We build welding cells for makers of trailers, crane booms and long steel frames, whose work is too long for a fixed robot. We need our own six-axis arc welding robot on a 9 m floor track, delivered with all its welding gear.

1. Volume: 120 sets a year. It is a middle-priced product. Buyers weigh price, but downtime costs them more.
2. At least 7 m of travel along the track, at 0.6 m/s or more.
3. At least 1.8 m from the arm's vertical axis to the centre of the wrist.
4. Payload 6 kg at the tool flange, and a further 150 N of welding equipment on the arm. The carriage must take 10 kN.
5. Repeatability within ±0.1 mm at the wrist.
6. The torch must reach into frames and corners without its cable catching the work.
7. Apart from the arm's swing, everything stays within a strip of floor 12 m by 1.3 m, at both ends of travel. Floors are uneven by up to 12 mm. The whole set weighs 2.5 t at most.
8. Supply: two 400 V, 32 A five-pole outlets, 20 kW in all. It must weld at 350 A with 1.2 mm wire from standard 15 kg spools (270 mm across, 100 wide, 52 bore).
9. Spatter and grinding dust: IP54. People will step on the track, so allow 1.2 kN on one foot.
10. Emergency stops are controlled, and every axis holds when power fails. A control fault must not let the carriage or the arm's three main axes run on without a physical stop. ISO 10218-1 and IEC 60204-1 apply.
11. Our shop cuts, folds, welds, turns and mills, with machines for parts up to about 1.5 m. Foundries, gear cutters, heat treaters, moulders, printers, coaters and electronics assemblers supply us.

**Design reasoning**

## What the numbers ask

The carriage, with arm and equipment, comes to about 760 kg by estimate. Three cases size the structure:

- 10 kN straight down on the deck.
- The arm reaching across the track while its shoulder drive gives its peak of 2,770 N m. Rails 372 mm apart turn that into 7.4 kN up on one and down on the other.
- A stop from full speed in 0.5 s.

## Main choices

| Question | Chosen | Alternative | Why it loses |
|---|---|---|---|
| Where cabinet and power source stand | On the carriage | Beside the track | The chain would carry seven motor cables, a welding lead, gas, earth and signals: twelve lines, 107 mm of diameters in 125 mm, which leaves 18 mm for play and dividers. Riding along, six lines need 72 mm. |
| Track drive | Rack and pinion | Ball screw | A 50 mm screw over 8 m whirls near 95 rpm. At 40 mm lead that is 0.06 m/s. |
| | | Toothed belt | At about 1 MN per unit strain, 100 N of friction stretches a 4 m span by 0.4 mm. |
| Straight seats for 9 m of rail | Steel-filled resin, cast against an aligned master | Milled bed | The bed is six times longer than our machines take. |

The price of the first choice is overhang. At the near end of travel the platform stands 682 mm beyond the track.

## A bed that stays straight

Two 120 × 160 × 6 hollow sections stand on nine feet at 1 m pitch. One beam under half the deck load and the whole couple, 12.4 kN at mid-span, sags PL³/48EI = 0.10 mm. Feet at 2 m would give eight times that. At the far end of travel the last link stands 410 mm past the last foot, where the same load would give about 0.4 mm. A tenth foot must carry that end if the repeatability test shows it.

Each foot hangs between nuts on M16 studs, with about 16 mm of height adjustment. Size 30 profile rails lie in the resin seats, with six runner blocks.

Folded covers, 5 mm thick because people step on them, keep spatter off. Six thick links reach under their skirts to join the blocks to a 30 mm deck.

## Driving the carriage

A 2 kW motor and a 10:1 planetary gearbox turn a 24-tooth, module 3 pinion. At the 7.5 kN peak its root stress is 7,500/(29 × 3 × 0.337) = 256 MPa, so it is hardened 42CrMo4. The gearbox plate slides 2.75 mm each way, and two bolts set the mesh.

Travel is 9,000 − 2 × 200 − 660 = 7,940 mm. Rubber buffers stand 30 mm beyond it. At 667 mm/s they share 169 J between two.

## The arm

A 395 mm riser lifts the shoulder to 1,255 mm. Links of 165, 800, 200 and 1,030 mm reach 165 + 800 + √(200² + 1,030²) = 2,014 mm.

| Axis | Asked | Rated / peak | Drive |
|---|---|---|---|
| Track | 1,010 N to stop in 0.5 s | 2,500 / 7,500 N | 2 kW, 10:1 |
| J1 | 840 N m to stop in 0.5 s | 810 / 2,430 | 2 kW, cycloidal, 106:1 |
| J2 | about 820 N m, arm level | 920 / 2,770 | 2 kW, cycloidal, 121:1 |
| J3 | about 280 N m | 360 / 1,029 | 1 kW, cycloidal, 141:1 |
| J4 | about 14 N m | 70 / 210 | 400 W, belt and strain wave, 100:1 |
| J5 | about 13 N m | 22 / 43 | 200 W, belt and strain wave, 100:1 |
| J6 | 6 × 9.81 × 0.061 = 3.6 N m, with the payload as far off the axis as the wire's tip | 7 / 20 | 200 W, belt and bevel gears, 15:1 |

The weight torques of J2 to J5 are estimates to be confirmed. J1 to J3 turn on their reducers' own bearings, and J5 is held on both sides.

The upper arm is a hollow casting with 7 mm walls. Its thinnest section sees about 30 MPa even under the whole J2 peak. The 100/86 mm forearm tube sees 1,029,000/44,500 = 23 MPa at J3's peak.

The torch cable, 24 mm thick, enters behind J4 and runs through reducer, tube and wrist to the torch. That is why J4 is hollow and its motor sits beside it. The tool flange has a 42 mm bore. The cable bends at 75 mm, three diameters, and is cut 108 mm longer than the straight way, so that J5 can reach 130°.

J1 to J3 end on steel teeth that meet 42CrMo4 pins. The pins bear the drives' peak torque, J1's with its surface past yield. At full speed they are meant to bend, absorb the energy and be renewed.

## Pieces, materials, processes

| Pieces | Material | Process and what it asks |
|---|---|---|
| Beams, cross members, channels, rail strips | S235 | Sawn and welded; the strips' holes drilled once the bed is welded |
| Deck, links, gearbox plate | S235 | Plasma or flame cut; seats milled, the gearbox plate on both faces |
| Platform, girders, brackets, track covers | S235 | Laser cut, some folded |
| Cabinet panels, door | DC01 | Laser cut and folded |
| Base, turret | Ductile iron | Sand-cast round cores; drafted walls, stock on seats |
| Upper arm, elbow, fork, wrist, belt covers | A356 | Sand-cast, aged, milled |
| Forearm tube, J4 hub, caps, retainer | 6061-T6 | Turned |
| Pinions, tool flange, stop plates and pins | 42CrMo4 | Hobbed, turned or laser cut |
| Cable guide; motor hood | Acetal; ASA | Turned; printed |
| Torch adapter | Phenolic laminate | Turned; insulates the torch |

At 120 a year sand patterns pay for themselves, and moulds for the few plastic parts would not.

Motors, reducers, rails, rack, chain, belts, bearings, drives, power source, feeder, torch and seam sensor are bought.

## Cables and stopping

Two 5 × 6 mm² leads run through the chain, one to the cabinet (7 kW) and one to the power source (13 kW). The chain bends at 240 mm, 13 times their diameter. The arm's harness rises through J1 and runs inside the upper arm. The welding lead is clipped outside it.

On a stop, the controller brakes all axes. After 0.5 s the brakes close, and 0.15 s later the drives lose power. Every motor has a spring-applied brake.

## Assembly and service

Bed, resin seats, rails and rack come first, then links, deck and drive. Base and turret are joined on the bench. The arm follows joint by joint, with fork and wrist last. The cabinet's mounting plate and door are fitted out separately.

The runner blocks are greased from nipples on the deck. Belts tension on slotted motor plates. Mastering holes in J1 to J3 restore their zeros with an 8 mm pin.

## Check against the brief

| Need | Verdict |
|---|---|
| 120 a year, middle price | Processes suit the volume; not costed |
| 7 m, 0.6 m/s | Met: 7.94 m, 0.667 m/s |
| Reach 1.8 m | Met: 2.014 m |
| 6 kg, 150 N on the arm | To be tested: by the estimated torques J2 has only about 12% over its static load |
| 10 kN on the deck | Met: about 13 MPa in the plate, and 40 MPa in a link that takes a whole side, or 12,400 × 94/12,150 = 96 MPa with the arm's couple; S235 yields at 235 |
| ±0.1 mm | To be tested, once the mesh is set closer: as drawn, pinion and rack have 0.15 + 0.10 = 0.25 mm of play |
| Cable clear of the work | Met in the forearm tube and the flange; to be tested at the fork, where the slack bows out between the beams, and at the torch, where short sensor leads stay outside |
| 12 × 1.3 m | Met with the cabinet door closed: about 10.6 × 1.1 m, overhang and chain included |
| 12 mm uneven floor | Met: 16 mm |
| 2.5 t | About 2.3 to 2.4 t by estimate; to be weighed |
| Supply, 20 kW, 350 A, spools | Outlets, spools and 350 A at 60% duty met. 20 kW not shown: 7 + 13 leaves nothing over, and the motors' ratings alone come to 7.8 kW; the cabinet's draw is to be worked out |
| IP54 | To be tested |
| 1.2 kN step | To be tested. With the foot at the edge of the cover's flat top, a 6 mm bracket sees 1,200 × 104/840 = 149 MPa at its foot's bend; at 5 mm it would see about 210, too near its yield at 235 MPa. The cover spans 360 mm between brackets, where its flat top alone sees 108,000/638 = 169 MPa at 5 mm thick, and would see 1,060 at 2 mm. I won't release the track until a cover has borne the step |
| Holding and physical stops | Holding not shown: all seven motors have brakes, but J2's must bear 820/121 = 6.8 N m, which its data sheet has to confirm. Track and J1 to J3 have physical stops, whose full-speed hits are to be tested; J1's fails by sum if its drive keeps pushing: of the 1,000 J a radian that the pin takes, 2,430 × 38/143 = 646 go to the drive, so J1's own 620 J would bend it by 620/354 = 1.75 rad. J2's fails likewise: 460/(1,000 − 2,770 × 27/132) = 1.06 rad, where the pin's tip all but slips off the tooth. J4 to J6 rely on the controller's limits |
| Standards | To be assessed |

One trade-off remains. The riser's top is not milled after welding, so the arm's foot is shimmed flat on it. The stops of J1 and J2 stay open: at J1's peak torque its pin's surface is a little past yield, though the pin as a whole holds, and neither pin stops its axis at full speed against a drive that keeps pushing. Both need a larger diameter before release: 24 mm would take 1.2³ = 1.73 times the energy, and J1's pin would then bend by 620/(1,730 − 646) = 0.57 rad.

design.py (build123d, millimetres) builds the pieces and their assembly, and ends with product, the parts list, where each made piece names the folder of its shop programs. Its other words: bodies: what moves as one, the first standing still; joins: how the copies of a body hold; joints: a tree, each at 0 in the pose drawn; stops: copies that meet at the end of a range; loops: pins that close a linkage; couples: gears, screws, belts and cables; cables: drawn only; order: each copy with the way it comes from, and how far; show: about six seconds of the product at work; stands: false if it is held, hung or bolted down; mounted: what a wall, door or bench holds; beside: lies by the product; yearly: how many are made in a year; spec: the ratings, loads, sizes and flows of such a product; drives: what moves each axis; tools: tool points with their payload. Part 1 of 6:

FILE: design.py
"""Six-axis arc welding robot on a 9 m floor track. x runs along the track; each link has x along it and y along its hinge."""
import math
from bisect import bisect
from collections import defaultdict
from contextlib import contextmanager
from functools import cache
from itertools import accumulate

from build123d import *


# ---- Axes
J1_X, BASE_Z = 2555, 780  # the arm's foot, on the riser
SHOULDER_X, SHOULDER_Z = 165, 475
UPPER_ARM, ELBOW_RISE, FOREARM, FLANGE_X = 800, 200, 1030, 100
ARM_LEAN, FOREARM_PITCH, WRIST_BEND = 48, 1.5, 72.5

# ---- Bed
TRACK = 9000
BEAM_W, BEAM_H, BEAM_WALL, BEAM_R = 120, 160, 6, 12
BEAM_Y, BEAM_Z = 180, 60  # middle across, underside
BEAM_TOP = BEAM_Z + BEAM_H
WINDOW_PIECE, WINDOW, WINDOW_R = 300, (160, 60), 8  # the window lies in a short length of its own that fits the mill
WINDOW_Z = 165
SOCKET_PLATE, SOCKET_PLATE_AT, INLET_YS = (200, 110, 6), (3700, 85), (45, 105, 165)  # it stands out from the far beam, with work return, network and gas in the open
FOOT_XS = [390 + 1000 * k for k in range(9)]
FOOT_W, FOOT_Y, PLATE_T = 150, 440, 20
FLOOR_PLATE, FLOOR_Y, ANCHOR_X = (300, 100), 420, 122
JACK_X, JACK_Y, JACK_WASHER = 47, 395, (17, 30, 3)
CROSS = (100, 60, 4)  # cross member tube
TROUGH, TROUGH_X = (170, 120, 4), (4660, 9560)  # the chain's channel, twice as high as a link, runs on past the far end
TROUGH_Z = BEAM_Z + CROSS[1]
GLIDE_X, GLIDE_H, GUIDE_H = (1350, TROUGH_X[0]), 55, 62  # two channels back to back carry and guide the chain's upper run, level with the top of the lower one
STRIP_Y, STRIP_T = (100, 210), 12
STRIP_TOP = BEAM_TOP + STRIP_T
RAIL_BED = (40, 2, 4)  # width, thickness, shoulders: no mill here takes the 9 m bed, so each rail's seat is cast in resin against a master that is aligned by laser
RAIL_Z = STRIP_TOP + RAIL_BED[1]
END_T, CAP_T, END_SCREW = 5, 10, (140, 140)

# ---- Guides and rack: size 30 profile rails, module 3 rack
RAIL_Y, RAIL_PITCH, RAIL_L = 186, 80, 8840
RAIL_XS = [TRACK / 2 + RAIL_PITCH * k for k in range(-55, 56)]
BLOCK_W, BLOCK_L, BLOCK_H, BLOCK_HOLES, BLOCK_PORT_Z = 60, 97.4, 45, 40, 36
MODULE, PINION_TEETH, FELT_TEETH = 3, 24, 14
RACK_LENGTHS, RACK_TEETH, RACK_SIDE, RACK_PITCH_Y, RACK_SCREW_Y = 8, 108, 29, 97, 114  # lengths, and the teeth of each
RACK_L, RACK_BAR, RACK_BAR_Y = RACK_TEETH * math.pi * MODULE, (20, 55), 116  # the bar lifts the rack to the gearbox's shaft
RACK_BED = (5, 4)  # thickness, shoulder: the rack's seat is cast in resin on the bar, against a master that is gauged from the far rail
RACK_Z = STRIP_TOP + RACK_BAR[1] + RACK_BED[0]
PINION_X, PINION_Y, PINION_Z, PINION_W = 2130, RACK_PITCH_Y - MODULE * PINION_TEETH / 2, RACK_Z, 30
RACK_X = PINION_X - 203 * math.pi * MODULE
FELT_X, FELT_Y = PINION_X + 10 * math.pi * MODULE, RACK_PITCH_Y - MODULE * FELT_TEETH / 2
STOP, STOP_X, STOP_Y, STOP_SCREW = (60, 50, 98), 40, 185, (16, 14, 79)  # the last: where a screw's head lies
BUFFER, BUFFER_Z, BUFFER_GAP = 50, 305, 30  # the buffers meet the links' steel only, above the runner blocks, and so far past the controller's limits

# ---- Covers
COVER_L, COVER_T, COVER_Y, COVER_Z, COVER_BEVEL = 1000, 5, (92, 270), (260, 348), 25
BRACKET_W, BRACKET_T, BRACKET_POST, BRACKET_FOOT = 140, 6, 153, 127  # one bracket bears a person who steps up on the cover
BRACKET_XS, END_BRACKET_XS = list(range(COVER_L // 2, TRACK, COVER_L // 2)), [BRACKET_W / 2, TRACK - BRACKET_W / 2]
SKIRT_SCREW_X, SKIRT_SCREW_ZS, TOP_SCREW_YS, FOOT_SCREW_XS, FOOT_SCREW_Y = 12.5, (272, 308), (166, 222), (-50, 0, 50), 134

# ---- Carriage
LINK_L, LINK_XS, LINK_Y, LINK_STOCK = 100, (2052, 2382, 2712), (280, 310), 3
LINK_ARM, LINK_SCREW_Z, LINK_BEVEL = 52, 27, 16  # over the runner block: the arm, as high as a buffer, and its screws' heads; the corner under the cover's bevel
DECK_L, DECK_Z, DECK_T, DECK_R = 860, 355, 30, 5
DECK_TOP = DECK_Z + DECK_T
LINK_TOP, DECK_SEAT_Y = DECK_Z + 1, 256  # the deck's underside is milled to one plane along both edges
LIMIT_X = STOP_X + STOP[0] / 2 + BUFFER + BUFFER_GAP + LINK_L / 2  # from either end of the track to the middle of the nearest link
TRAVEL = (LIMIT_X - LINK_XS[0], TRACK - LIMIT_X - LINK_XS[2])
# Gearbox of size 140: flange and its thickness, pilot and its length, bolt circle, shaft and its reach, height
GEARBOX_FLANGE, GEARBOX_PILOT, GEARBOX_PCD, PINION_BORE, GEARBOX_REACH, GEARBOX_H = (141, 12), (130, 30), 165, 40, 112, 150
GEARBOX_PLATE, GEARBOX_PLATE_SCREWS, GEARBOX_PLATE_STOCK, PILOT_PLAY = (200, 20), 170, 2.5, 0.1
MESH_PLAY, MESH_WASHER = 2.75, (13, 30, 6)  # the plate slides so far each way under its thick washers
MESH_BLOCK, MESH_SCREW_X, MESH_BOLT_X, MESH_GAP, MESH_BOLT_L = (140, 20, 30), 25, 55, 6, 40  # the block that sets the mesh; its own screws, its two bolts and its gap to the plate
PINION_SHRINK, SPACER_D, END_WASHER = 0.04, 52, (56, 6)  # the shrink fit alone holds 680 N m
PINION_GUARD = (2070, 2300, 12, 82, 260)  # from and to in x and y, bottom
PLATFORM_X, PLATFORM_Y, PLATFORM_T, GIRDER_T = (1170, 1985), (-480, 490), 10, 12
PLATFORM_Z = DECK_TOP + PLATFORM_T  # its front edge bears on the deck, so the girders' screws only hold it down
RISER_D, RISER_WALL, RISER_FOOT_D, RISER_PCD, RISER_TOP = 324, 8, 410, 372, 396
RISER_RIB, RISER_RIB_ANGLES = (38, 105, 10), (90, 180, 270)  # none toward the chain, whose cables pass there
PAD, PAD_Z, PAD_SCREWS = (150, 190, 20), 650, (90, 120)
OUTRIGGER, OUTRIGGER_Y, OUTRIGGER_L, OUTRIGGER_FLANGE = (70, 4, 8), -440, 620, (130, 156, 12)
TABLE = (150, 130, 8)
DOWELS = {"Dowel": (10, 30), "Forearm dowel": (6, 16), "Torch dowel": (4, 10)}
DOWEL, FOREARM_DOWEL, TORCH_DOWEL = DOWELS.values()
DRILL_POINT = 0.3  # of a 118 degree drill, in diameters
PAD_Y = -RISER_D / 2 - PAD[2]

# ---- Drag chain
CHAIN_PITCH, CHAIN_W, CHAIN_H, CHAIN_R, CHAIN_LINKS = 100, 150, 56, 240, 61
CHAIN_FIXED, CHAIN_MOVING = (4790, TROUGH_Z + TROUGH[2] + CHAIN_H / 2 + 1), (2845, DECK_TOP + CHAIN_H / 2 + 1)
CHAIN_SAG = [(0, 414), (0.06, 372), (0.15, 340), (0.27, 322), (0.4, 332), (0.53, 372), (0.68, 452), (0.85, 562), (0.95, 620)]  # share of the upper run, height
LANES = {"earth": (-52, 5), "power source": (-30, 18), "cabinet": (-6, 18), "work": (18, 17), "network": (39, 6), "gas": (52, 8)}  # y and diameter of what runs in the chain
DIVIDER_YS = (-42, -18, 6, 30)

# ---- Cabinet and welder
CABINET_AT, CABINET_W, CABINET_D, CABINET_H = (1225, -447, PLATFORM_Z), 710, 500, 735
SHEET, LID_T, TAPPED_T, FRONT_D = 2, 3, 4, 35
DOOR_X, DOOR_Z, DOOR_D, DOOR_T = (93, 710), (216, 733), 18, 1.5
OPENING, RECESS = (110, 690, 235, 705), (35, 675, 20, 200, 90)
HINGE_D, HINGE_L, HINGE_ZS, DOOR_SWING = 12, 60, (290, 660), 120
DOOR_LOOP_AT, DOOR_LOOP_R, DOOR_LOOP_DROP = (644, 145, 390), 55, 140  # the door's leads hang in a loop beside the hinges, which opens as it swings
LOCK_AT, SWITCH_AT = (132, 488), (52, 569)
PANEL, CONTROL_XS, CONTROL_Z = (405, 665, 560, 680), (447, 529, 635), 618
PENDANT_X, HOOK_Z, HOOK_REACH = 485, 490, 62
RACK_PLATE, RACK_PLATE_Y, STANDOFF = (130, 670, 250, 690), 464, 30  # mounting plate
FAN_AT, OUTLET_AT, FAN_HOLES, FAN_BORE, FILTER = (330, 130), (85, 645), 105, 114, (150, 20)  # air comes in low in the right wall and leaves high in the back, above the power source
DOOR_SEAL, DOOR_SEAL_W = (98, 702, 222, 722), 10
EARTH_BAR_Y, EARTH_BAR_ZS, WALL_SCREW_YZ = 105, (178, 247, 281), [(45, 198), (45, 331), (45, 580), (325, 187), (325, 357), (360, 580), (360, 612)]  # the screws in the left wall
BOARD, BOARD_HOLES, BOARD_AT, BOARD_RISE = (100, 70, 1.6), (90, 60), (598, 350), 10
# Units on the mounting plate: width, height, depth, and the middle of each
UNITS = {
    "Large drive": ((80, 160, 180), [(180 + 88 * k, 585) for k in range(4)]),
    "Small drive": ((45, 160, 150), [(518 + 53 * k, 585) for k in range(3)]),
    "Breaker": ((72, 85, 75), [(176, 360)]),
    "Mains filter": ((50, 140, 85), [(242, 360)]),
    "Contactor": ((45, 85, 95), [(294, 360), (344, 360)]),
    "Safety relay": ((45, 100, 115), [(394, 360)]),
    "Power supply": ((48, 125, 125), [(446, 360)]),
    "Controller": ((62, 150, 140), [(506, 360)]),
    "Fuse block": ((80, 40, 60), [(598, 440)]),
}
# Heavy-duty connectors of sizes 10 B and 16 B: flange, screws, cut-out
PLUGS, GLAND_THREAD = {"Connector": ((96, 46), (83, 32), (66, 34)), "Arm connector": ((116, 46), (103, 32), (86, 34))}, 15
GLAND_FLATS, GLANDS = {20: 24, 25: 30, 32: 38}, {"Gland": (20, 13), "Large gland": (25, 18)}  # across flats, by thread; thread and bore
WELDER_AT, WELDER = (1235, 225, PLATFORM_Z), (660, 300, 560)

# ---- Servo motors: flange, length, pilot, bolt circle, screw, shaft, shaft length, flange thickness
MOTORS = {"2 kW": (130, 195, 110, 145, 8, 22, 50, 12), "1 kW": (100, 150, 95, 115, 6, 19, 45, 10), "400 W": (60, 135, 50, 70, 5, 14, 30, 7), "200 W": (60, 108, 50, 70, 4, 11, 25, 7)}
# Reducers: flange, pilot, output, length, flange from, flange to, (screws, circle, thread) of case and of output, bore
REDUCERS = {
    "J1": (250, 200, 170, 73, 30, 53, (14, 230, 10), (9, 130, 12), 71),
    "J2": (221, 186, 160, 80, 30, 50, (16, 204, 8), (12, 116, 10), 21),
    "J3": (159, 130, 112, 65, 25, 43, (12, 145, 6), (9, 80, 8), 21),
    "J4": (146, 118, 100, 57, 45, 57, (12, 133, 5), (8, 74, 6), 72.1),
    "J5": (84, 64, 54, 26, 19, 26, (8, 75, 3), (4, 46, 4), 38.1),
}
FACE_RINGS, FACE_CORD, FACE_DEPTH = {"J1": 80, "J2": 80, "J3": 60}, 2, 1.6  # O-rings under the outputs, squeezed by a fifth
RATIO = {"track": 10, "J1": 36.75, "J2": 121, "J3": 141, "J4": 50, "J5": 80}
RANGES, OVERRUN = {"J1": (-170, 170), "J2": (-80, 155), "J3": (-90, 80), "J4": (-155, 155), "J5": (-130, 130), "J6": (-220, 220)}, 1  # the controller's limits; the hard stops of J1 to J3 lie beyond them
# Hard stops: a tooth of a steel ring, which all the screws of the reducer's case hold, meets a tough pin in a soft sleeve. The pin bears the drive's peak torque;
# at full speed it bends, takes 1000 J a radian (the small one 500), and is renewed. J1 brings 620 J, J2 460 J and J3 150 J
STOP_PIN, SMALL_STOP_PIN, STOP_SLEEVE, SMALL_STOP_SLEEVE = (20, 105), (16, 90), (20, 30, 25), (16, 24, 20)
STOP_PIN_FIT, STOP_PRESS, SLEEVE_GRIP = 44, 0.04, 0.03  # the length that is ground for the press fit, its interference, and the share by which a sleeve is under size
# The pin's radius from the axis, its free length up to the plate, pin and sleeve
HARD_STOPS = {"J1": (143, 33, STOP_PIN, STOP_SLEEVE), "J2": (132, 22, STOP_PIN, STOP_SLEEVE), "J3": (97, 22, SMALL_STOP_PIN, SMALL_STOP_SLEEVE)}
STOP_PLATE_T, STOP_PIN_TIP, J1_TOOTH, TOOTH_ROOT = 10, 14, 14, 36  # the pin's reach past the plate; the width of J1's tooth, and the angle at which the others' backs end
STOP_ROOM, STOP_BOSS = 1.8, 2.6  # the pocket that the pin bends in and the boss that holds it, in its diameters
# Mastering: a pin, relieved on two sides, goes through a reamed hole into another, at J1 = 0, J2 = 45 and J3 = 0; J4 to J6 have a pair of drilled marks each
MASTER_D, MASTER_DEPTH, MASTER_FACE, ZERO_MARK = 8, 10, 18, (2.5, 1.5)  # the pin, its blind holes and their spot faces; a mark's diameter and depth
J1_MASTER, MASTER_EAR = (158, 80), (22, 25, 10.5)  # radius and angle; the ears on turret and elbow: diameter, reamed length, and the bore behind it
ARM_MASTERS = {"J2": (121, 25, 45, -132), "J3": (91, 153, 90, -118)}  # radius, angle on the upper arm, that arm's angle on turret or elbow, and y of the spot face

# ---- Base and turret, heights from the arm's foot
BASE_FOOT, BASE_FOOT_T, BASE_BOLTS, BASE_R, BASE_H = 396, 22, 330, 178, 276
BOX_X, BOX_W, BOX_H, BOX_PLATE_T = -280, 180, 160, 4  # connector box
DIAPHRAGM = (150, 175)
J1_OUTLET_AT, J1_OUTLET_RING = (58, 160), 12  # radius and angle at which the old grease leaves under the reducer
SLEEVE, SLEEVE_PCD, SLEEVE_NOSE = (60, 54), 80, (1.5, 4)  # the cone of its nose opens the lip of the seal
J1_GEARS, J1_MODULE, J1_BACKLASH, J1_GEAR_Z, J1_HUB = (78, 27), 2, 0.05, (255, 277), (40, -8)
J1_BEARING, GEAR_ROOF, GEAR_SHOULDER, SLEEVE_SEAL = (70, 90, 10), 281, 75, (SLEEVE[0], 80, 7)  # the centre gear's teeth lie between the reducer's bearing and this one in the turret
J1_MOTOR_X, J1_MOTOR_Z = -J1_MODULE * sum(J1_GEARS) / 2, 303
J1_POCKETS = ((66, 252), (30, 246))  # diameter and floor of the room for the pinion and for the shaft's end
DISC_R, DISC_Z, SKIRT_R = 180, (284, 314), 144
J2_FACE, J2_MOTOR_Y, J2_BARREL_R = -135, 12, 115
LEAD_AT, LEAD_BUSH, LEAD_CLIP_AT, LEAD_R = (65, -98, 342), (36, 30, 40), (-152, 313), 56  # the welding lead passes through the neck in a bush and is clipped to the disc, clear of the upper arm; its bends
SPOOL_AT, SPOOL_D, SPOOL_W, SPOOL_SEAT_Z, SPOOL_PLATE_T = (-180, 184, 448), 270, 100, 311, 8
SPOOL_SCREWS, CONDUIT_AT = [(-90, 125), (-35, 125)], (-312, 240, 690)
# Rows of the flowing bodies: x, from and to in z, from and to in -y, fullness, parting
NECK_ROWS = [(-172, 225, 412, -12, 112, 3.5, 0), (-90, 215, 424, -14, 132, 3.5, 0), (-20, 215, 432, -16, 136, 3.5, 0), (50, 215, 462, -12, 118, 3.5, 0), (115, 215, 500, -8, 84, 3.5, 0), (168, 225, 490, -8, 78, 3.5, 0)]

# ---- Upper arm
ARM_MID, ARM_WALL, J3_FACE = -160, 7, -115
ARM_ROWS = [(-112, -112, 112, 136, 215), (10, -112, 112, 136, 215), (130, -99, 99, 125, 212), (260, -75, 75, 96, 207), (450, -60, 60, 90, 202), (610, -57, 57, 92, 196), (715, -73, 73, 111, 189), (790, -84, 84, 116, 186), (884, -84, 84, 116, 186)]
# Hubs: x, reducer, its output face, pocket, pocket floor, cap, cap seat
ARM_HUBS = [(0, "J2", J2_FACE, 150, -160, 176, -207), (UPPER_ARM, "J3", J3_FACE, 104, -137, 130, -181)]
ARM_WINDOWS, ARM_WINDOW_D, ARM_BOSS_Y, ARM_EARTH_X = (245, 610), 56, -88, 310  # for the harness
WINDOW_BUSH = (ARM_WINDOW_D, 48, 16)
CLAMP_RING_T = 5  # steel, between the output screws and the aluminium
CLIP_XS, CLIP_Y, CLIP_Z, WELD_CABLE = (210, 450, 670), -213, 24, 28

# ---- Elbow
J3_MOTOR_Y, J3_BARREL_END, J3_BARREL_R, FEEDER_SEAT_Z = -20, 10, 85, 92
ELBOW_ROWS = [(0, -76, 76, -6, 62, 3.5, 0), (70, -58, 84, -12, 64, 3.5, 0), (140, -2, 106, -30, 62, 3.5, 0), (200, 52, 150, -46, 58, 3.5, 0), (255, 98, 175, -44, 48, 3, 0), (298, 126, 185, -30, 30, 3, 0)]
J4_BARREL_R, J4_BARREL_X, J4_FACE = 83, (150, 312), 245
POD_X, POD_R, POD_ROOM, J4_BELT_X, J4_PLATE_T, REAR_COVER_T = (186, 196), 63, (75, 54), 166, 5, 4
J4_BEARING, J4_BEARING_X, GUIDE = (100, 125, 13), 297, (54, 50)
HOOD_L, HOOD_HALF, HOOD_WALL, GROMMET = 142, (63, 50), 3, (7, 14, 18)
FEEDER_X, FEEDER_W, FEEDER_H, FEEDER_PLATE_T, INSULATOR = (-222, 18), 140, 182, 6, 25
FEEDER_SCREWS, FEEDER_SEAT_SCREWS = [(x, y) for x in (-200, -112) for y in (-45, 45)], [(x, y) for x in (-25, 40) for y in (-44, -12)]

# ---- Forearm
TUBE_D, TUBE_BORE, TUBE_X, TUBE_FLANGE, TUBE_PCD = 100, 86, (330, 640), (126, 10), 113
HUB_FLANGE_D, HUB_FLANGE_T, HUB_PCD = 150, 12, 136  # the rear flange is the larger, so that a driver passes beside the tube
FORK_ROWS = [(634, -66, 80, 66, 2.6), (668, -68, 94, 84, 4), (705, -52, 101, 93, 6), (750, -16, 103, 95, 7), (820, -7, 101, 95, 7), (900, -17, 93, 95, 7), (970, -42, 74, 95, 7), (1025, -54, 55, 95, 7), (1084, -54, 54, 95, 7)]
FORK_Y, FORK_SEAT_Y, FORK_PLATE_T, ROOT_END = (52, 70), 61, 4, 860
PLUG_WINDOW = (48, 14)  # length and inner edge of the windows under the motors' sockets
COVER_START, COVER_SEAT_Y, BELT_Y, BELT_ROOM_Y, WRIST_MOTOR_Z = 674, 80, 80, 88, 52
COVER_SCREWS = [(686, -25), (686, 50), (805, 7), (885, 81), (975, 56)]
CAP_D, CAP_HOLE, CAP_Y = 68, 56, 92
# HTD 5M belts: teeth of the motor's pulley, of the driven pulley and of the belt, width
BELTS, BELT_PITCH = {"J4": (28, 56, 93, 9), "J5": (16, 20, 134, 9), "J6": (16, 40, 115, 9)}, 5

# ---- Wrist and torch
WRIST_R, WRIST_X, EAR_R, EAR_Y, WRIST_BORE = 48, (-18, 84), 40, 50, 70
J5_FACE, J5_SCREW_Y = 45, 40  # the reducer's output is sunk into the ear and screwed from inside
J6_BEARING, RETAINER_PCD, RETAINER_T = (60, 76, 8), 86, 6
BEVEL_TEETH, BEVEL_FACE, TAIL_D, FLANGE_BORE = (11, 66), 7, 50, 42  # module 1
BEVEL_BACKLASH, SHIM = 0.02, 0.5  # shims set both cones, to 2 minutes of arc at the flange and 0.04 at the wire's tip
SUPPORT_BEARING, PINION_BEARING, CARTRIDGE_PILOT, CARTRIDGE_PCD, CARTRIDGE_Y = (60, 78, 10), (12, 28, 8), 32, 46, (-39, -69)
FLANGE_D, FLANGE_PCD, FLANGE_PILOT = 74, 64, (55, 45)  # tool flange: 55 h7 outside, 45 H7 inside, six M4 and a pin hole 4 H7
ADAPTER_T, ADAPTER_SPIGOT, SHOCK_D, SHOCK_L = 18, (50, 2), 76, 47.5
NECK_D, NECK_X, NECK_R, NECK_BEND, NOZZLE_L, STICK_OUT = 20, 368, 90, 30, 85, 12
NECK_CLAMP, CLAMP_HOLES, CLAMP_X, SENSOR_PLATE_T = (50, 18, 30), 33, 323, 6  # pipe clamp DIN 3015 on the neck
SENSOR, STAND_OFF, LASER_X, CAMERA_ANGLE = (56, 32, 80), 120, 10, 17  # seam sensor beside the nozzle

BACKLASH, KEY_PLAY, HUB_PLAY, LEAD_IN = 0.15, 0.12, 0.03, 0.5
EDGE_BREAK = 0.3  # on the plates and flanges that a hand meets
PRESS, SEAL_PRESS = 0.02, 0.2  # interference on the diameter: the crown wheel; rubber-cased seals
SHAFT_FIT, SEAT_PLAY = 0.01, 0.02  # bearings are pressed on their shafts only, k5, and lie in H7 seats, so that they keep their clearance
SEAT_FLOAT = 0.5  # behind the outer rings of the J1 and J4 bearings: the reducers alone locate those shafts along their axes
PITCH = {3: 0.5, 4: 0.7, 5: 0.8, 6: 1, 8: 1.25, 10: 1.5, 12: 1.75, 16: 2, 20: 1.5, 22: 1.5, 25: 1.5, 32: 1.5, 40: 1.5}
CLEAR = {3: 3.4, 4: 4.5, 5: 5.5, 6: 6.6, 8: 9, 10: 11, 12: 13.5, 16: 17.5}
X, Y, Z = Vector(1, 0, 0), Vector(0, 1, 0), Vector(0, 0, 1)
CUT, UP, DOWN = Mode.SUBTRACT, (Align.CENTER, Align.CENTER, Align.MIN), (Align.CENTER, Align.CENTER, Align.MAX)
SIDES = (-1, 1)


# ======== Places and patterns: z of a place points out of the face that it lies on
def spot(x=0, y=0, z=0, way=Z, turn=0):
    return Location(Plane((x, y, z), x_dir=Y if abs(way.X) > 0.9 else X, z_dir=way)) * Rot(0, 0, turn)


def bolt_circle(count, diameter, at=Location(), start=0.5):
    return [at * Rot(0, 0, 360 * (k + start) / count) * Pos(diameter / 2, 0) for k in range(count)]


def corners(dx, dy, at=Location()):
    return [at * Pos(a * dx / 2, b * dy / 2) for a in SIDES for b in SIDES]


def raised(places, by):
    return [p * Pos(0, 0, by) for p in places]


def flipped(places, through=0):
    """The same holes from the far side of a wall."""
    return [p * Pos(0, 0, -through) * Rot(180, 0, 0) for p in places]


def polar(r, degrees):
    return r * math.cos(math.radians(degrees)), r * math.sin(math.radians(degrees))


# ======== Sketches
def outline(*points):
    """A polygon; a third number rounds that corner."""
    with BuildSketch() as sketch:
        Polygon(*[p[:2] for p in points], align=None)
        for p in points:
            if len(p) > 2 and p[2]:
                fillet(sketch.vertices().sort_by_distance((*p[:2], 0))[0], p[2])
    return sketch.sketch


def rect(x0, x1, y0, y1, r=0):
    return outline((x0, y0, r), (x1, y0, r), (x1, y1, r), (x0, y1, r))


def centred(w, h, r=0):
    return rect(-w / 2, w / 2, -h / 2, h / 2, r)


def lobe(a, ra, b, rb):
    """Two circles and the tangents between them."""
    way = math.degrees(math.atan2(b[1] - a[1], b[0] - a[0]))
    half = math.degrees(math.acos((ra - rb) / math.dist(a, b)))
    on = lambda c, r, t: Vector(c) + Vector(polar(r, way + t))
    with BuildSketch() as sketch:
        with BuildLine():
            ThreePointArc(on(a, ra, half), on(a, ra, 180), on(a, ra, -half))
            Line(on(a, ra, -half), on(b, rb, -half))
            ThreePointArc(on(b, rb, -half), on(b, rb, 0), on(b, rb, half))
            Line(on(b, rb, half), on(a, ra, half))
        make_face()
    return sketch.sketch


def folded(points, t, r):
    """The section of folded sheet: points on one face, the metal to their left, inside radius r."""
    near, far = [], []
    for k, p in enumerate(map(Vector, points)):
        a = (p - Vector(points[k - 1])).normalized() if k else None
        b = (Vector(points[k + 1]) - p).normalized() if k + 1 < len(points) else a
        a = a if k else b
        q, turn = p + Z.cross(a + b) * (t / (1 + a.dot(b))), a.cross(b).Z
        radii = (0, 0) if abs(turn) < 1e-6 else (r + t, r) if turn > 0 else (r, r + t)
        near.append((p.X, p.Y, radii[0]))
        far.append((q.X, q.Y, radii[1]))
    return outline(*near, *far[::-1])


def gear(module, teeth, backlash=BACKLASH, shift=0, scale=1):
    """Involute teeth of 20 degrees, one of them along x."""
    pitch = module * teeth / 2
    base, root, tip = pitch * math.cos(math.radians(20)), pitch - module * (1.25 - shift), pitch + module * (1 + shift)
    roll = lambda r: math.tan(t := math.acos(min(base / r, 1))) - t
    half = lambda r: math.degrees((module * (math.pi / 2 + 0.728 * shift) - backlash) / (2 * pitch) + roll(pitch) - roll(r))
    low = max(base, root)
    radii = [root] * (low > root) + [low + (tip - low) * k / 4 for k in range(5)]
    flank = [(r, -half(r)) for r in radii] + [(r, half(r)) for r in radii[::-1]]
    return outline(*[polar(r * scale, a + 360 * k / teeth) for k in range(teeth) for r, a in flank])


# ======== Features: each works on the part that is being built
def prism(sketch, start, end, plane=Plane.XY, mode=Mode.ADD):
    extrude(plane.offset(start) * sketch, amount=end - start, dir=plane.z_dir, mode=mode)


def block(x0, x1, y0, y1, z0, z1, r=0, mode=Mode.ADD):
    prism(rect(x0, x1, y0, y1, r), z0, z1, mode=mode)


def drafted(x0, x1, y0, y1, r, start, end, plane=Plane.XY, draft=2):
    """A rounded block that narrows from start to end."""
    d = abs(end - start) * math.tan(math.radians(draft))
    loft([plane.offset(start) * rect(x0, x1, y0, y1, r), plane.offset(end) * rect(x0 + d, x1 - d, y0 + d, y1 - d, r)], ruled=True)


def turned(profile, at=Location(), mode=Mode.ADD):
    """Revolves points (radius, height) about z of the place."""
    revolve(at * (Plane.XZ * outline(*profile)), Axis(at.position, Plane(at).z_dir), mode=mode)


def stepped(*steps):
    """The profile of a solid of steps: (diameter, from, to) in rising order."""
    return [(0, steps[0][1]), *[(d / 2, h) for d, a, b in steps for h in (a, b)], (0, steps[-1][2])]


def disc(d, start, end, at=Location(), mode=Mode.ADD):
    with Locations(at * Pos(0, 0, min(start, end))):
        Cylinder(d / 2, abs(end - start), align=UP, mode=mode)


def holes(places, d, depth):
    with Locations(*places):
        Cylinder(d / 2, depth, align=DOWN, mode=CUT)


def blind(places, d, depth):
    """Holes that end in the drill's point."""
    for at in places:
        turned([(0, 0), (d / 2, 0), (d / 2, -depth), (0, -depth - DRILL_POINT * d)], at, CUT)


def seat(d, depth, at):
    """A bore with a lead-in, sunk into the face at that place."""
    turned([(0, 0), (d / 2 + LEAD_IN, 0), (d / 2, -LEAD_IN), (d / 2, -depth), (0, -depth)], at, CUT)


def zero_mark(at, sunk=0):
    """sunk: how far a cast face may lie under that place."""
    blind([at], ZERO_MARK[0], ZERO_MARK[1] + sunk)


def tapped(places, m, depth, male=False):
    """The threads of a bought part, for the list of pieces."""
    return [{"male": male, "d": m, "pitch": PITCH[m], "from": list(p.position), "to": list((p * Pos(0, 0, -depth)).position)} for p in places]


# ======== Flowing bodies, lofted through rows
def section(x, y0, y1, z0, z1, n, mid, slope, side):
    """The outline across X at x: y0 to y1 wide at height mid, z0 to z1 high. n: 2 an ellipse, 3 full, 6 nearly square; (above, below) if they differ. Both halves lean in from mid by slope, the draft."""
    y, half, edges = (y0 + y1) / 2, (y1 - y0) / 2, []
    for high, power in zip((z1 - mid, z0 - mid), n if isinstance(n, tuple) else (n, n)):
        if abs(high) < 1e-6:
            edges.append(Edge.make_line((x, y1, mid), (x, y0, mid)))
            continue
        lean = min(slope * abs(high), 0.6 * half)
        turns = [k * math.pi / 400 for k in range(401)]
        rise = [abs(math.sin(t)) ** (2 / power) if 0 < k < 400 else 0 for k, t in enumerate(turns)]
        fine = [Vector(x, y + (half - lean * r) * math.copysign(abs(math.cos(t)) ** (2 / power), math.cos(t)), mid + high * r) for t, r in zip(turns, rise)]
        run = [0, *accumulate((b - a).length for a, b in zip(fine, fine[1:]))]
        spots = [(bisect(run, s := run[-1] * k / 12) - 1, s) for k in range(1, 12)]
        points = [fine[0], *(fine[i] + (fine[i + 1] - fine[i]) * ((s - run[i]) / (run[i + 1] - run[i])) for i, s in spots), fine[-1]]
        ways = [Vector(0, -lean, way * high).normalized() * (run[-1] / 12) for way in (1, -1)]
        edges.append(Edge.make_spline(points, ways, parameters=list(range(13)), scale=False))
    return Wire([edges[side < 0], Edge.make_line((x, y0, mid), (x, y1, mid))] if side else edges)


def rounded(s, depth, how):
    """Rows that close the end s over depth: a "dome", a barrel about "y" or "z" (which narrows at its tip, for draft), or "flat" with an edge of that radius."""
    x, y0, y1, z0, z1, n, mid = s
    y, out = (y0 + y1) / 2, []
    for f in (0.12, 0.2, 0.3, 0.4, 0.5, 0.6, 0.7, 0.8, 0.87, 0.93, 0.97, 0.99, 1):
        fy, fz = {"dome": (f, f), "y": (1, f), "z": (f, 1 - (1 - f) ** 4 * 1.3), "flat": (1, 1)}[how]
        edge = abs(depth) * (1 - f) * (how == "flat")
        out.append((x + depth * (1 - math.sqrt(1 - f * f)), y + (y0 - y) * fy + edge, y + (y1 - y) * fy - edge, mid + (z0 - mid) * fz + edge, mid + (z1 - mid) * fz - edge, n, mid))
    return out


def even(rows):
    """Rows at even steps, on curves that pass through the given ones and never overshoot them: a loft through uneven sections bulges."""
    flat = [(*r[:5], *(r[5] if isinstance(r[5], tuple) else (r[5], r[5])), r[6]) for r in rows]
    steps = [math.hypot(b[0] - a[0], max(abs(v - u) for u, v in zip(a[1:5], b[1:5]))) for a, b in zip(flat, flat[1:])]
    rates = [[(v - u) / h for u, v in zip(a, b)] for a, b, h in zip(flat, flat[1:], steps)]
    slopes = [rates[0], *([2 * p * q / (p + q) if p * q > 0 else 0 for p, q in zip(a, b)] for a, b in zip(rates, rates[1:])), rates[-1]]
    out, count = [], min(max(round(sum(steps) / 15), 20), 40)
    for i in range(count):
        s, k = i * sum(steps) / (count - 1), 0
        while k < len(steps) - 1 and s > steps[k]:
            s, k = s - steps[k], k + 1
        t, h = s / steps[k], steps[k]
        r = [(1 + 2 * t) * (1 - t) ** 2 * a + t * (1 - t) ** 2 * h * p + t * t * (3 - 2 * t) * b + t * t * (t - 1) * h * q for a, b, p, q in zip(flat[k], flat[k + 1], slopes[k], slopes[k + 1])]
        out.append((*r[:5], (r[5], r[6]), r[7]))
    return out


def laid(rows, wall, start, end, past):
    rows = [(*r[:5], r[5] if len(r) > 5 else 2.5, r[6] if len(r) > 6 else (r[3] + r[4]) / 2) for r in rows]
    if wall:
        slope = lambda k, i: (rows[min(k + 1, len(rows) - 1)][i] - rows[max(k - 1, 0)][i]) / (rows[min(k + 1, len(rows) - 1)][0] - rows[max(k - 1, 0)][0])
        rows = [(r[0], *(r[i] + wall * math.hypot(1, slope(k, i)) * (1 if i % 2 else -1) for i in range(1, 5)), *r[5:]) for k, r in enumerate(rows)]
    for way, how in ((1, start), (-1, end)):
        first, rest = (rows[0], rows[1:]) if way > 0 else (rows[-1], rows[-2::-1])
        first = (first[0] + way * (wall if how else -past * bool(wall)), *first[1:])
        rows = ((rounded(first, way * max(how[0] - wall, 1), how[1]) if how else [first]) + rest)[::way]
    return even(rows)


def flowing(rows, wall=0.0, start=None, end=None, side=0, past=1.0, draft=1.5, at=Plane.XY):
    """A smooth solid along X through rows (x, y0, y1, z0, z1, n, mid); n and mid may be left off; mid = z0 (a flat bottom) is for solid bodies with square or dome ends only.
    start, end: (depth, "dome", "y", "z" or "flat") closes that end inside the first or last x, round or with an edge radius, and the next row lies further in than depth; None cuts it square and leaves it open.
    With wall: the room inside, which runs past an open end. side: 1 or -1 gives only what lies above or below mid; a room then reaches 1 past it, so that a half shell is the one less the other. at: where X, Y and Z lie."""
    rows = [(*r[:6], r[6] - side * bool(wall)) for r in laid(rows, wall, start, end, past)]
    near = [(rows[max(k - 1, 0)], rows[min(k + 1, len(rows) - 1)]) for k in range(len(rows))]
    steep = [min(math.hypot(1, max(abs(b[1] - a[1]), abs(b[2] - a[2])) / (b[0] - a[0])), 4) for a, b in near]
    return Solid.make_loft([at * section(*r, math.tan(math.radians(draft)) * s, side) for r, s in zip(rows, steep)])


# ======== Bed
def box_tube(w, h, wall, r, length, plane=Plane.YZ):
    prism(centred(w, h, r), 0, length, plane)
    prism(centred(w - 2 * wall, h - 2 * wall, r - wall), 0, length, plane, CUT)


def make_beam(length=TRACK / 2):
    with BuildPart() as beam:
        box_tube(BEAM_W, BEAM_H, BEAM_WALL, BEAM_R, length)
    return beam.part


def make_short_beam():
    return make_beam(TRACK / 2 - WINDOW_PIECE)


WINDOW_AT = (WINDOW_PIECE / 2, WINDOW_Z - BEAM_Z - BEAM_H / 2)


def make_window_piece():
    with BuildPart() as piece:
        box_tube(BEAM_W, BEAM_H, BEAM_WALL, BEAM_R, WINDOW_PIECE)
        prism(Pos(WINDOW_AT) * centred(*WINDOW, WINDOW_R), 0, BEAM_W, Plane.XZ, CUT)
    return piece.part


INLETS = {"Work socket": (32, 36, 13), "Network socket": (20, 22, 16), "Gas coupling": (20, 20, 8)}  # thread, nose, bore
INLET_HOLES = [Pos(y, SOCKET_PLATE[1] / 2, SOCKET_PLATE[2]) for y in INLET_YS]


def make_socket_plate():
    w, h, t = SOCKET_PLATE
    with BuildPart() as plate:
        prism(outline((0, 0), (w, 0, 20), (w, h, 20), (0, h)), 0, t)
        for at, (m, _, _) in zip(INLET_HOLES, INLETS.values()):
            holes([at], m + 0.5, t)
    return plate.part


def make_inlet(m, nose, bore):
    """A socket or coupling that goes through a wall."""
    with BuildPart() as inlet:
        turned(stepped((m, -GLAND_THREAD, 0), (nose, 0, 36)))
        prism(hexagon(GLAND_FLATS[m]), 0, 6)
        disc(bore, 12, 36, mode=CUT)
    return inlet.part


def make_cross_member():
    with BuildPart() as member:
        box_tube(*CROSS, 2 * CROSS[2], 2 * BEAM_Y - BEAM_W, Plane.XZ)
    return member.part


def make_foot_plate():
    with BuildPart() as plate:
        prism(centred(FOOT_W, 2 * FOOT_Y, 5), 0, PLATE_T)
        holes(corners(2 * JACK_X, 2 * JACK_Y, Pos(0, 0, PLATE_T)), 20, PLATE_T)
    return plate.part


def make_gusset():
    reach = FOOT_Y - BEAM_Y - BEAM_W / 2 - 8
    with BuildPart() as gusset:
        prism(outline((0, 0), (reach, 0), (reach, 48, 35), (25, 92, 30), (0, 92)), 0, PLATE_T)
    return gusset.part


JACK_HOLES = [Pos(s * JACK_X, JACK_Y - FLOOR_Y, PLATE_T) for s in SIDES]


def make_floor_plate():
    with BuildPart() as plate:
        prism(centred(*FLOOR_PLATE, 6), 0, PLATE_T)
        holes([Pos(s * ANCHOR_X, 0, PLATE_T) for s in SIDES], CLEAR[16], PLATE_T)
        holes(JACK_HOLES, 16, PLATE_T)  # M16
    return plate.part


def make_anchor():
    """Stud, washer and nut of a wedge anchor; its 90 mm in the concrete are left off"""
    with BuildPart() as anchor:
        disc(16, -PLATE_T, 42)
        disc(30, 0, 3)
        prism(hexagon(24), 3, 17)
    return anchor.part


def make_beam_cap():
    with BuildPart() as cap:
        prism(centred(BEAM_W - 2 * BEAM_WALL, 90), 0, CAP_T)
        holes([Pos(END_SCREW[0] - BEAM_Y + 12, 0, CAP_T)], 8, CAP_T)  # M8
    return cap.part


END_SCREWS = [(s * (END_SCREW[0] + 12), END_SCREW[1]) for s in SIDES]
END_HOLES = [Pos(*p, END_T) for p in END_SCREWS]


def make_end_plate(notch=248):
    beam, (inner, outer), (low, top) = BEAM_Y + BEAM_W / 2, COVER_Y, COVER_Z
    half = [(beam, BEAM_Z, 3), (beam, low, 3), (outer, low, 3), (outer, top - COVER_BEVEL), (outer - COVER_BEVEL, top), (inner, top, 3), (inner, notch, 5)]
    with BuildPart() as plate:
        prism(outline(*half, *[(-p[0], *p[1:]) for p in half[::-1]]), 0, END_T)
        holes(END_HOLES, CLEAR[8], END_T)
    return plate.part


def make_far_end_plate():
    return make_end_plate(TROUGH_Z - 3)  # the deep notch passes the chain


def channel(start, end, h=TROUGH[1]):
    w, _, t = TROUGH
    prism(rect(-w / 2, w / 2, 0, h), 0, end - start, Plane.YZ)
    prism(rect(t - w / 2, w / 2 - t, t, h), 0, end - start, Plane.YZ, CUT)


def make_trough():
    with BuildPart() as trough:
        channel(*TROUGH_X)
        holes([Pos(CHAIN_FIXED[0] - TROUGH_X[0], 0, TROUGH[2]) * p for p in CHAIN_END_HOLES], CLEAR[6], TROUGH[2])
    return trough.part


def make_glide_channel():
    with BuildPart() as glide:
        channel(*GLIDE_X, GLIDE_H)
    return glide.part


def make_guide_channel():
    with BuildPart() as guide:
        channel(*GLIDE_X, GUIDE_H)
    return guide.part


STOP_ENDS = [Pos(STOP_X, 0), Pos(TRACK - STOP_X, 0) * Rot(0, 0, 180)]
STOP_HOLES = [Pos(STOP_SCREW[0], s * STOP_SCREW[1]) for s in SIDES]


def strip_holes(side):
    """Thread and places of all that is screwed to the strip on that side."""
    top = lambda x, y: Pos(x, side * y, STRIP_TOP)
    return {"rail": (8, [top(x, RAIL_Y) for x in RAIL_XS]),
            "bracket": (6, [top(x + dx, FOOT_SCREW_Y) for x in BRACKET_XS + END_BRACKET_XS for dx in FOOT_SCREW_XS]),
            "stop": (10, [top(0, STOP_Y) * end * p for end in STOP_ENDS for p in STOP_HOLES])}


STRIP_JOINT = TRACK / 2 + 1.5 * RAIL_PITCH


def rail_strip(side, start, end):
    with BuildPart() as strip:
        block(0, end - start, *sorted(side * y for y in STRIP_Y), -STRIP_T, 0)
        for m, places in strip_holes(side).values():
            if own := [Pos(-start, 0, -STRIP_TOP) * p for p in places if start < p.position.X < end]:
                holes(own, m, STRIP_T)
    return strip.part


def make_near_strip_a():
    return rail_strip(-1, 0, STRIP_JOINT)


def make_near_strip_b():
    return rail_strip(-1, STRIP_JOINT, TRACK)


def make_far_strip_a():
    return rail_strip(1, 0, STRIP_JOINT)


def make_far_strip_b():
    return rail_strip(1, STRIP_JOINT, TRACK)


def rack_holes(lengths, y=0, z=0):
    """The screws of so many lengths of rack. Those of one length hold 34 kN by friction."""
    return [Pos((k + 0.5) * RACK_L / 8, y, z) for k in range(8 * lengths)]


RACK_BAR_L, RACK_BACK = RACK_LENGTHS / 2 * RACK_L, RACK_SIDE - MODULE
RACK_SCREWS = rack_holes(RACK_LENGTHS, RACK_SCREW_Y - RACK_PITCH_Y, RACK_SIDE)


def make_rack_bar():
    w, h = RACK_BAR
    with BuildPart() as bar:
        block(0, RACK_BAR_L, -w / 2, w / 2, -h, 0)
        holes(rack_holes(RACK_LENGTHS // 2, RACK_SCREW_Y - RACK_BAR_Y), 8, 20)  # M8
    return bar.part


def make_rack_bed():
    (t, shoulder), half, length = RACK_BED, RACK_BAR[0] / 2, RACK_LENGTHS * RACK_L
    with BuildPart() as bed:
        block(0, length, -half, half, -t, 0)
        block(0, length, RACK_PITCH_Y + RACK_BACK - RACK_BAR_Y, half, 0, shoulder)
        holes(rack_holes(RACK_LENGTHS, RACK_SCREW_Y - RACK_BAR_Y), CLEAR[8], t)
    return bed.part


def make_rail_bed():
    w, t, shoulder = RAIL_BED
    with BuildPart() as bed:
        block(-RAIL_L / 2, RAIL_L / 2, -w / 2, w / 2, -t, shoulder)
        prism(rail_section(), -RAIL_L / 2, RAIL_L / 2, Plane.YZ, CUT)
        holes([Pos(x - TRACK / 2, 0) for x in RAIL_XS], CLEAR[8], t)
    return bed.part


def rail_section(play=0):
    w, n = 14 + play, 10.25 + play
    half = [(w, -play), (w, 11.7), (n, 15), (n, 17.7), (w, 20.8), (w, 24.7 + play), (w - 1.3, 26 + play)]
    return outline(*half, *[(-y, z) for y, z in half[::-1]])


def make_rail():
    """Three lengths with ground joints, drawn as one"""
    with BuildPart() as rail:
        prism(rail_section(), -RAIL_L / 2, RAIL_L / 2, Plane.YZ)
        with Locations(*[(x - TRACK / 2, 0, 26) for x in RAIL_XS]):
            CounterBoreHole(4.5, 7, 12, 26)
    return rail.part


BLOCK_TAPS = corners(BLOCK_HOLES, BLOCK_HOLES, Pos(0, 0, BLOCK_H))
BLOCK_PORTS = [spot(s * BLOCK_L / 2, 0, BLOCK_PORT_Z, X * s) for s in SIDES]


def make_runner_block():
    with BuildPart() as runner:
        block(-35, 35, -BLOCK_W / 2, BLOCK_W / 2, 6, BLOCK_H)
        block(-BLOCK_L / 2, BLOCK_L / 2, 1 - BLOCK_W / 2, BLOCK_W / 2 - 1, 6, BLOCK_H - 2)  # end caps and seals
        prism(rail_section(0.1), -50, 50, Plane.YZ, CUT)
        holes(BLOCK_TAPS, 8, 10)
        holes(BLOCK_PORTS, 6, 8)  # grease; the port that is not used stays shut inside
    return runner.part


ELBOW_MOUTH = spot(14, 0, 8, X)


def make_grease_elbow():
    """A banjo: its body swivels on the screw."""
    with BuildPart() as elbow:
        turned(stepped((6, -6, 0), (11, 0, 14)))
        disc(10, -14, 0, ELBOW_MOUTH)
        holes([ELBOW_MOUTH], 6, 8)
        prism(hexagon(4), 11, 14, mode=CUT)
    return elbow.part


def make_grease_nipple():
    with BuildPart() as nipple:
        turned([(0, -6), (5, -6), (5, 0), (2.5, 4), (2.5, 8), (3.25, 10, 1), (2, 13), (0, 13)])
        prism(hexagon(11), 0, 4)
    return nipple.part


def make_rack():
    """The pitch line is y = 0. Eight lengths, butted with a tooth gauge, are drawn as one"""
    pitch, lean, back, length = math.pi * MODULE, math.tan(math.radians(20)), RACK_BACK, RACK_LENGTHS * RACK_L
    gap = lambda y: pitch / 4 + 0.05 - y * lean
    teeth = [(k * pitch + s * gap(y), y) for k in range(1, RACK_LENGTHS * RACK_TEETH) for s, y in ((-1, -MODULE), (-1, 1.25 * MODULE), (1, 1.25 * MODULE), (1, -MODULE))]
    with BuildPart() as rack:
        prism(outline((0, back), (0, -MODULE), *teeth, (length, -MODULE), (length, back)), 0, RACK_SIDE)
        with Locations(*RACK_SCREWS):
            CounterBoreHole(4.5, 7, 10, RACK_SIDE)
    return rack.part


def stop_blank():
    with BuildPart() as blank:
        Box(*STOP, align=UP)
    return blank.part


def make_stop_block():
    with BuildPart() as stop:
        add(stop_blank())
        with Locations(*raised(STOP_HOLES, STOP[2])):
            CounterBoreHole(CLEAR[10] / 2, 8.5, STOP[2] - STOP_SCREW[2], STOP[2])
        holes([spot(STOP[0] / 2, 0, BUFFER_Z - STRIP_TOP, X)], 10, STOP[0])  # M10
    return stop.part


def make_buffer():
    with BuildPart() as buffer:
        turned([(0, -28), (5, -28), (5, 0), (BUFFER / 2, 0), (BUFFER / 2, BUFFER, 6), (0, BUFFER)])
    return buffer.part


COVER_LINE = [(COVER_Y[1], COVER_Z[0]), (COVER_Y[1], COVER_Z[1] - COVER_BEVEL), (COVER_Y[1] - COVER_BEVEL, COVER_Z[1]), (COVER_Y[0], COVER_Z[1]), (COVER_Y[0], COVER_Z[1] - 22)]
COVER_SCREW_XS = [s * x for s in SIDES for x in (SKIRT_SCREW_X, COVER_L / 2 - SKIRT_SCREW_X)]
COVER_HOLES = [spot(x, COVER_Y[1], z, Y) for x in COVER_SCREW_XS[1::2] for z in SKIRT_SCREW_ZS] + [Pos(x, y, COVER_Z[1]) for x in COVER_SCREW_XS for y in TOP_SCREW_YS]


def make_cover():
    with BuildPart() as cover:
        prism(folded(COVER_LINE, COVER_T, COVER_T), 0.5 - COVER_L / 2, COVER_L / 2 - 0.5, Plane.YZ)
        holes(COVER_HOLES, CLEAR[5], COVER_T)
    return cover.part

BRACKET_HOLES = [Pos(x, FOOT_SCREW_Y, STRIP_TOP + BRACKET_T) for x in FOOT_SCREW_XS]


def make_cover_bracket(screw_x=SKIRT_SCREW_X):
    y, z, bevel = COVER_Y[1] - COVER_T, COVER_Z[1] - COVER_T, COVER_BEVEL - COVER_T / 2
    line = [(y, COVER_Z[0] + 2), (y, z - bevel), (y - bevel, z), (BRACKET_POST - BRACKET_T, z), (BRACKET_POST - BRACKET_T, STRIP_TOP + BRACKET_T), (BRACKET_FOOT, STRIP_TOP + BRACKET_T)]
    with BuildPart() as bracket:
        prism(folded(line, BRACKET_T, BRACKET_T), -BRACKET_W / 2, BRACKET_W / 2, Plane.YZ)
        holes([spot(s * screw_x, y, h, Y) for s in SIDES for h in SKIRT_SCREW_ZS] + [Pos(s * screw_x, v, z) for s in SIDES for v in TOP_SCREW_YS], 5, BRACKET_T)  # M5
        holes(BRACKET_HOLES, CLEAR[6], BRACKET_T)
    return bracket.part


def make_end_bracket():
    return make_cover_bracket(BRACKET_W / 2 - SKIRT_SCREW_X)


# ======== Drag chain: each link has its pins at the origin and its eyes one pitch along x
CHAIN_END_HOLES = [Pos(-55, s * 45) for s in SIDES]


def chain_cheeks(pins, eyes, bored=False):
    r, half, mid = CHAIN_H / 2, CHAIN_W / 2, CHAIN_PITCH / 2
    for s in SIDES:
        if pins:
            prism(outline((-r, -r, r - 0.1), (mid + 18, -r), (mid + 18, r), (-r, r, r - 0.1)), s * (12 - half), s * (6.2 - half), Plane.XZ)
            disc(16.3, half - 13, half, spot(way=Y * s), CUT) if bored else disc(16, half - 7, half - 0.5, spot(way=Y * s))
        if eyes:
            prism(outline((mid - 18, -r), (CHAIN_PITCH + r, -r, r - 0.1), (CHAIN_PITCH + r, r, r - 0.1), (mid - 18, r)), s * (5.8 - half), -s * half, Plane.XZ)
            holes([spot(CHAIN_PITCH, s * half, 0, Y * s)], 16.3, 6)
        block(mid - 16, mid + 16, *sorted((s * (half - 12), s * half)), -r, r)


def make_chain_link():
    with BuildPart() as link:
        chain_cheeks(True, True)
        for s in SIDES:  # cross bars
            block(CHAIN_PITCH / 2 - 34, CHAIN_PITCH / 2 + 34, 12.5 - CHAIN_W / 2, CHAIN_W / 2 - 12.5, *sorted((s * (CHAIN_H / 2 - 4), s * CHAIN_H / 2)))
            block(CHAIN_PITCH / 2 - 16, CHAIN_PITCH / 2 + 16, -CHAIN_W / 2, CHAIN_W / 2, *sorted((s * (CHAIN_H / 2 - 4), s * CHAIN_H / 2)))
        for y in DIVIDER_YS:
            block(CHAIN_PITCH / 2 - 8, CHAIN_PITCH / 2 + 8, y - 1.5, y + 1.5, -CHAIN_H / 2, CHAIN_H / 2)
    return link.part


def cable_clamp(x, *height):
    """The strain relief of an end bracket: a split bar that grips each cable."""
    block(x - 4, x + 4, -CHAIN_W / 2, CHAIN_W / 2, *height)
    for y, d in LANES.values():
        disc(d, -4, 4, spot(x, y, 0, X), CUT)


def make_chain_fixed_end():
    with BuildPart() as end:
        chain_cheeks(False, True)
        block(CHAIN_PITCH / 2 - 16, CHAIN_PITCH / 2 + 16, -CHAIN_W / 2, CHAIN_W / 2, -CHAIN_H / 2 - 1, 4 - CHAIN_H / 2)
        cable_clamp(CHAIN_PITCH / 2 + 12, -CHAIN_H / 2, 15)
        holes([Pos(CHAIN_PITCH, 0, 4 - CHAIN_H / 2) * p for p in CHAIN_END_HOLES], CLEAR[6], 5)
    return end.part


def make_chain_moving_end():
    with BuildPart() as end:
        chain_cheeks(True, False, True)
        block(CHAIN_PITCH / 2 - 16, CHAIN_PITCH / 2 + 16, -CHAIN_W / 2, CHAIN_W / 2, CHAIN_H / 2 - 4, CHAIN_H / 2 + 1)
        cable_clamp(CHAIN_PITCH / 2 - 12, -15, CHAIN_H / 2)
        holes([Pos(-p.position.X, p.position.Y, CHAIN_H / 2 + 1) for p in CHAIN_END_HOLES], CLEAR[6], 5)
    return end.part


def make_chain_pin():
    """It snaps through the eyes of the last link and of the end bracket."""
    with BuildPart() as pin:
        turned(stepped((19, -14.2, -12.2), (16, -12.2, 0.2), (24, 0.2, 2.5)))
    return pin.part


@cache
def chain_pins(shift=0):
    """x and z of every pin, from the fixed end round the bend to the carriage, which has moved by shift, 2000 at most.
    Further on the sag lifts out, until at the far end the upper run leaves the carriage straight, 22 degrees up; that isn't worked out here"""
    (x0, z0), x1 = CHAIN_FIXED, CHAIN_MOVING[0] + shift
    sag = Edge.make_spline([(3600 * t, z) for t, z in [*CHAIN_SAG, (1, z0 + 2 * CHAIN_R)]], [(1, -0.15), (1, 0)])
    upper = [sag @ (1 - k / 200) for k in range(201)]

    def walk(bend):
        way = [(x0, z0), *[(bend + u, z0 + CHAIN_R + v) for u, v in (polar(CHAIN_R, a) for a in range(-90, 90, 2))]]
        way += [(x1 + (bend - x1) * p.X / 3600, p.Y) for p in upper] + [(x1 - 9000, CHAIN_MOVING[1])]
        pins = [way[0]]
        for a, b in zip(way, way[1:]):
            while math.dist(pins[-1], b) > CHAIN_PITCH and len(pins) <= CHAIN_LINKS:
                (ux, uz), (vx, vz) = (b[0] - a[0], b[1] - a[1]), (a[0] - pins[-1][0], a[1] - pins[-1][1])
                uu, uv = ux * ux + uz * uz, ux * vx + uz * vz
                t = (math.sqrt(uv * uv - uu * (vx * vx + vz * vz - CHAIN_PITCH ** 2)) - uv) / uu
                pins.append((a[0] + t * ux, a[1] + t * uz))
        return pins

    low, high = x0 + 200, TRACK + 1000
    for _ in range(32):
        low, high = ((low + high) / 2, high) if walk((low + high) / 2)[-1][0] < x1 else (low, (low + high) / 2)
    return walk(high)


def chain_slopes(shift=0):
    """Each link's turn about y."""
    pins = chain_pins(shift)
    return [-((math.degrees(math.atan2(b[1] - a[1], b[0] - a[0])) + 45) % 360 - 45) for a, b in zip(pins, pins[1:])]


def chain_bends(shift=0):
    """Each link's turn against the one before."""
    slopes = [0, *chain_slopes(shift)]
    return [round(b - a, 2) for a, b in zip(slopes, slopes[1:])]


# ======== Carriage
BLOCK_TOP = RAIL_Z + BLOCK_H
LINK_DECK_HOLES = [Pos(s * 28, sum(LINK_Y) / 2, LINK_TOP) for s in SIDES]
LINK_SIDE_HOLES = [spot(s * 28, LINK_Y[1], z, Y) for s in SIDES for z in (268, 305)]


def link_section(stock=0):
    """Down past the cover's skirt, in under it, and up onto the runner block, whose ground side lies against a shoulder."""
    inner, datum, outer, arm, foot = RAIL_Y - BLOCK_W / 2, RAIL_Y + BLOCK_W / 2 - stock, LINK_Y[1] + stock, BLOCK_TOP + LINK_ARM, BEAM_TOP + 6
    return outline((inner, BLOCK_TOP - stock), (datum, BLOCK_TOP - stock, stock * 2 / 3), (datum, BLOCK_TOP - 8), (RAIL_Y + 36, BLOCK_TOP - 8, 2), (RAIL_Y + 36, foot, 3), (outer, foot), (outer, LINK_TOP + stock), (LINK_Y[0], LINK_TOP + stock),
                   (LINK_Y[0], COVER_Z[0] - 7, 5), (RAIL_Y + 64, COVER_Z[0] - 7, 5), (RAIL_Y + 64, arm - LINK_BEVEL, 6), (RAIL_Y + 64 - LINK_BEVEL, arm, 6), (inner, arm, 6))


def link_blank():
    with BuildPart() as blank:
        prism(link_section(LINK_STOCK), -LINK_L / 2, LINK_L / 2, Plane.YZ)
    return blank.part


def make_link():
    with BuildPart() as link:
        prism(link_section(), -LINK_L / 2, LINK_L / 2, Plane.YZ)
        with Locations(*corners(BLOCK_HOLES, BLOCK_HOLES, Pos(0, RAIL_Y, BLOCK_TOP + LINK_ARM))):
            CounterBoreHole(CLEAR[8] / 2, 7, LINK_ARM - LINK_SCREW_Z, LINK_ARM)
        holes(LINK_DECK_HOLES, 12, 22)  # M12
        holes(LINK_SIDE_HOLES, 10, 18)  # M10, for the platform's girders
    return link.part


LINKS = [Pos(x, 0) * Rot(0, 0, turn) for x in LINK_XS for turn in (0, 180)]
DECK_SCREWS = [link * p * Pos(0, 0, DECK_TOP - LINK_TOP) for link in LINKS for p in LINK_DECK_HOLES]
# Each runner block is greased from a nipple on the deck, by a tube along the face of its link that looks toward the carriage's middle
GREASE_SIDES = [(x, way, s) for x, way in zip(LINK_XS, (1, 1, -1)) for s in SIDES[::-1]]
GREASE_ELBOWS = [Location(Plane((x + way * BLOCK_L / 2, s * RAIL_Y, RAIL_Z + BLOCK_PORT_Z), x_dir=Y * s, z_dir=X * way)) for x, way, s in GREASE_SIDES]
GREASE_NIPPLES = [Pos(x + way * (LINK_L / 2 + 10), s * sum(LINK_Y) / 2, DECK_TOP) for x, way, s in GREASE_SIDES]
GEARBOX = Pos(PINION_X, PINION_Y, DECK_TOP + GEARBOX_PLATE[1])
GEARBOX_HOLES, GEARBOX_PLATE_HOLES = bolt_circle(4, GEARBOX_PCD), corners(GEARBOX_PLATE_SCREWS, GEARBOX_PLATE_SCREWS)
MESH_AT = Pos(PINION_X, PINION_Y - GEARBOX_PLATE[0] / 2 - MESH_GAP - MESH_BLOCK[1] / 2, DECK_TOP)
MESH_SCREWS, MESH_BOLTS = [Pos(s * MESH_SCREW_X, 0) for s in SIDES], [spot(s * MESH_BOLT_X, -MESH_BLOCK[1] / 2, MESH_BLOCK[2] / 2, -Y) for s in SIDES]
RISER_HOLES = [Rot(0, 0, a + 90 * k) * Pos(RISER_PCD / 2, 0) for k in range(4) for a in (30, 60)]
CHAIN_SCREWS = [Pos(CHAIN_MOVING[0], 0, DECK_TOP) * p for p in CHAIN_END_HOLES]
FELT_AT, LUBRICATOR_AT = Pos(FELT_X, FELT_Y, DECK_Z), Pos(PINION_GUARD[1] - 26, 47, DECK_TOP)
DECK = Pos(LINK_XS[1], 0, DECK_Z)
GUARD_SCREWS = [spot(x, PINION_GUARD[2] - 16, DECK_Z, -Z) for x in (PINION_GUARD[0] + 20, PINION_GUARD[1] - 24)]
FELT_INLET, GREASE_OUTLET = Rot(0, 0, -60) * spot(18, 0, -20, X), LUBRICATOR_AT * spot(z=-DECK_T, way=-Z)
DECK_HOLD_DOWNS = corners(DECK_L - 60, 360, Pos(0, 0, DECK_T))  # for cable ties, and to hold it on the router
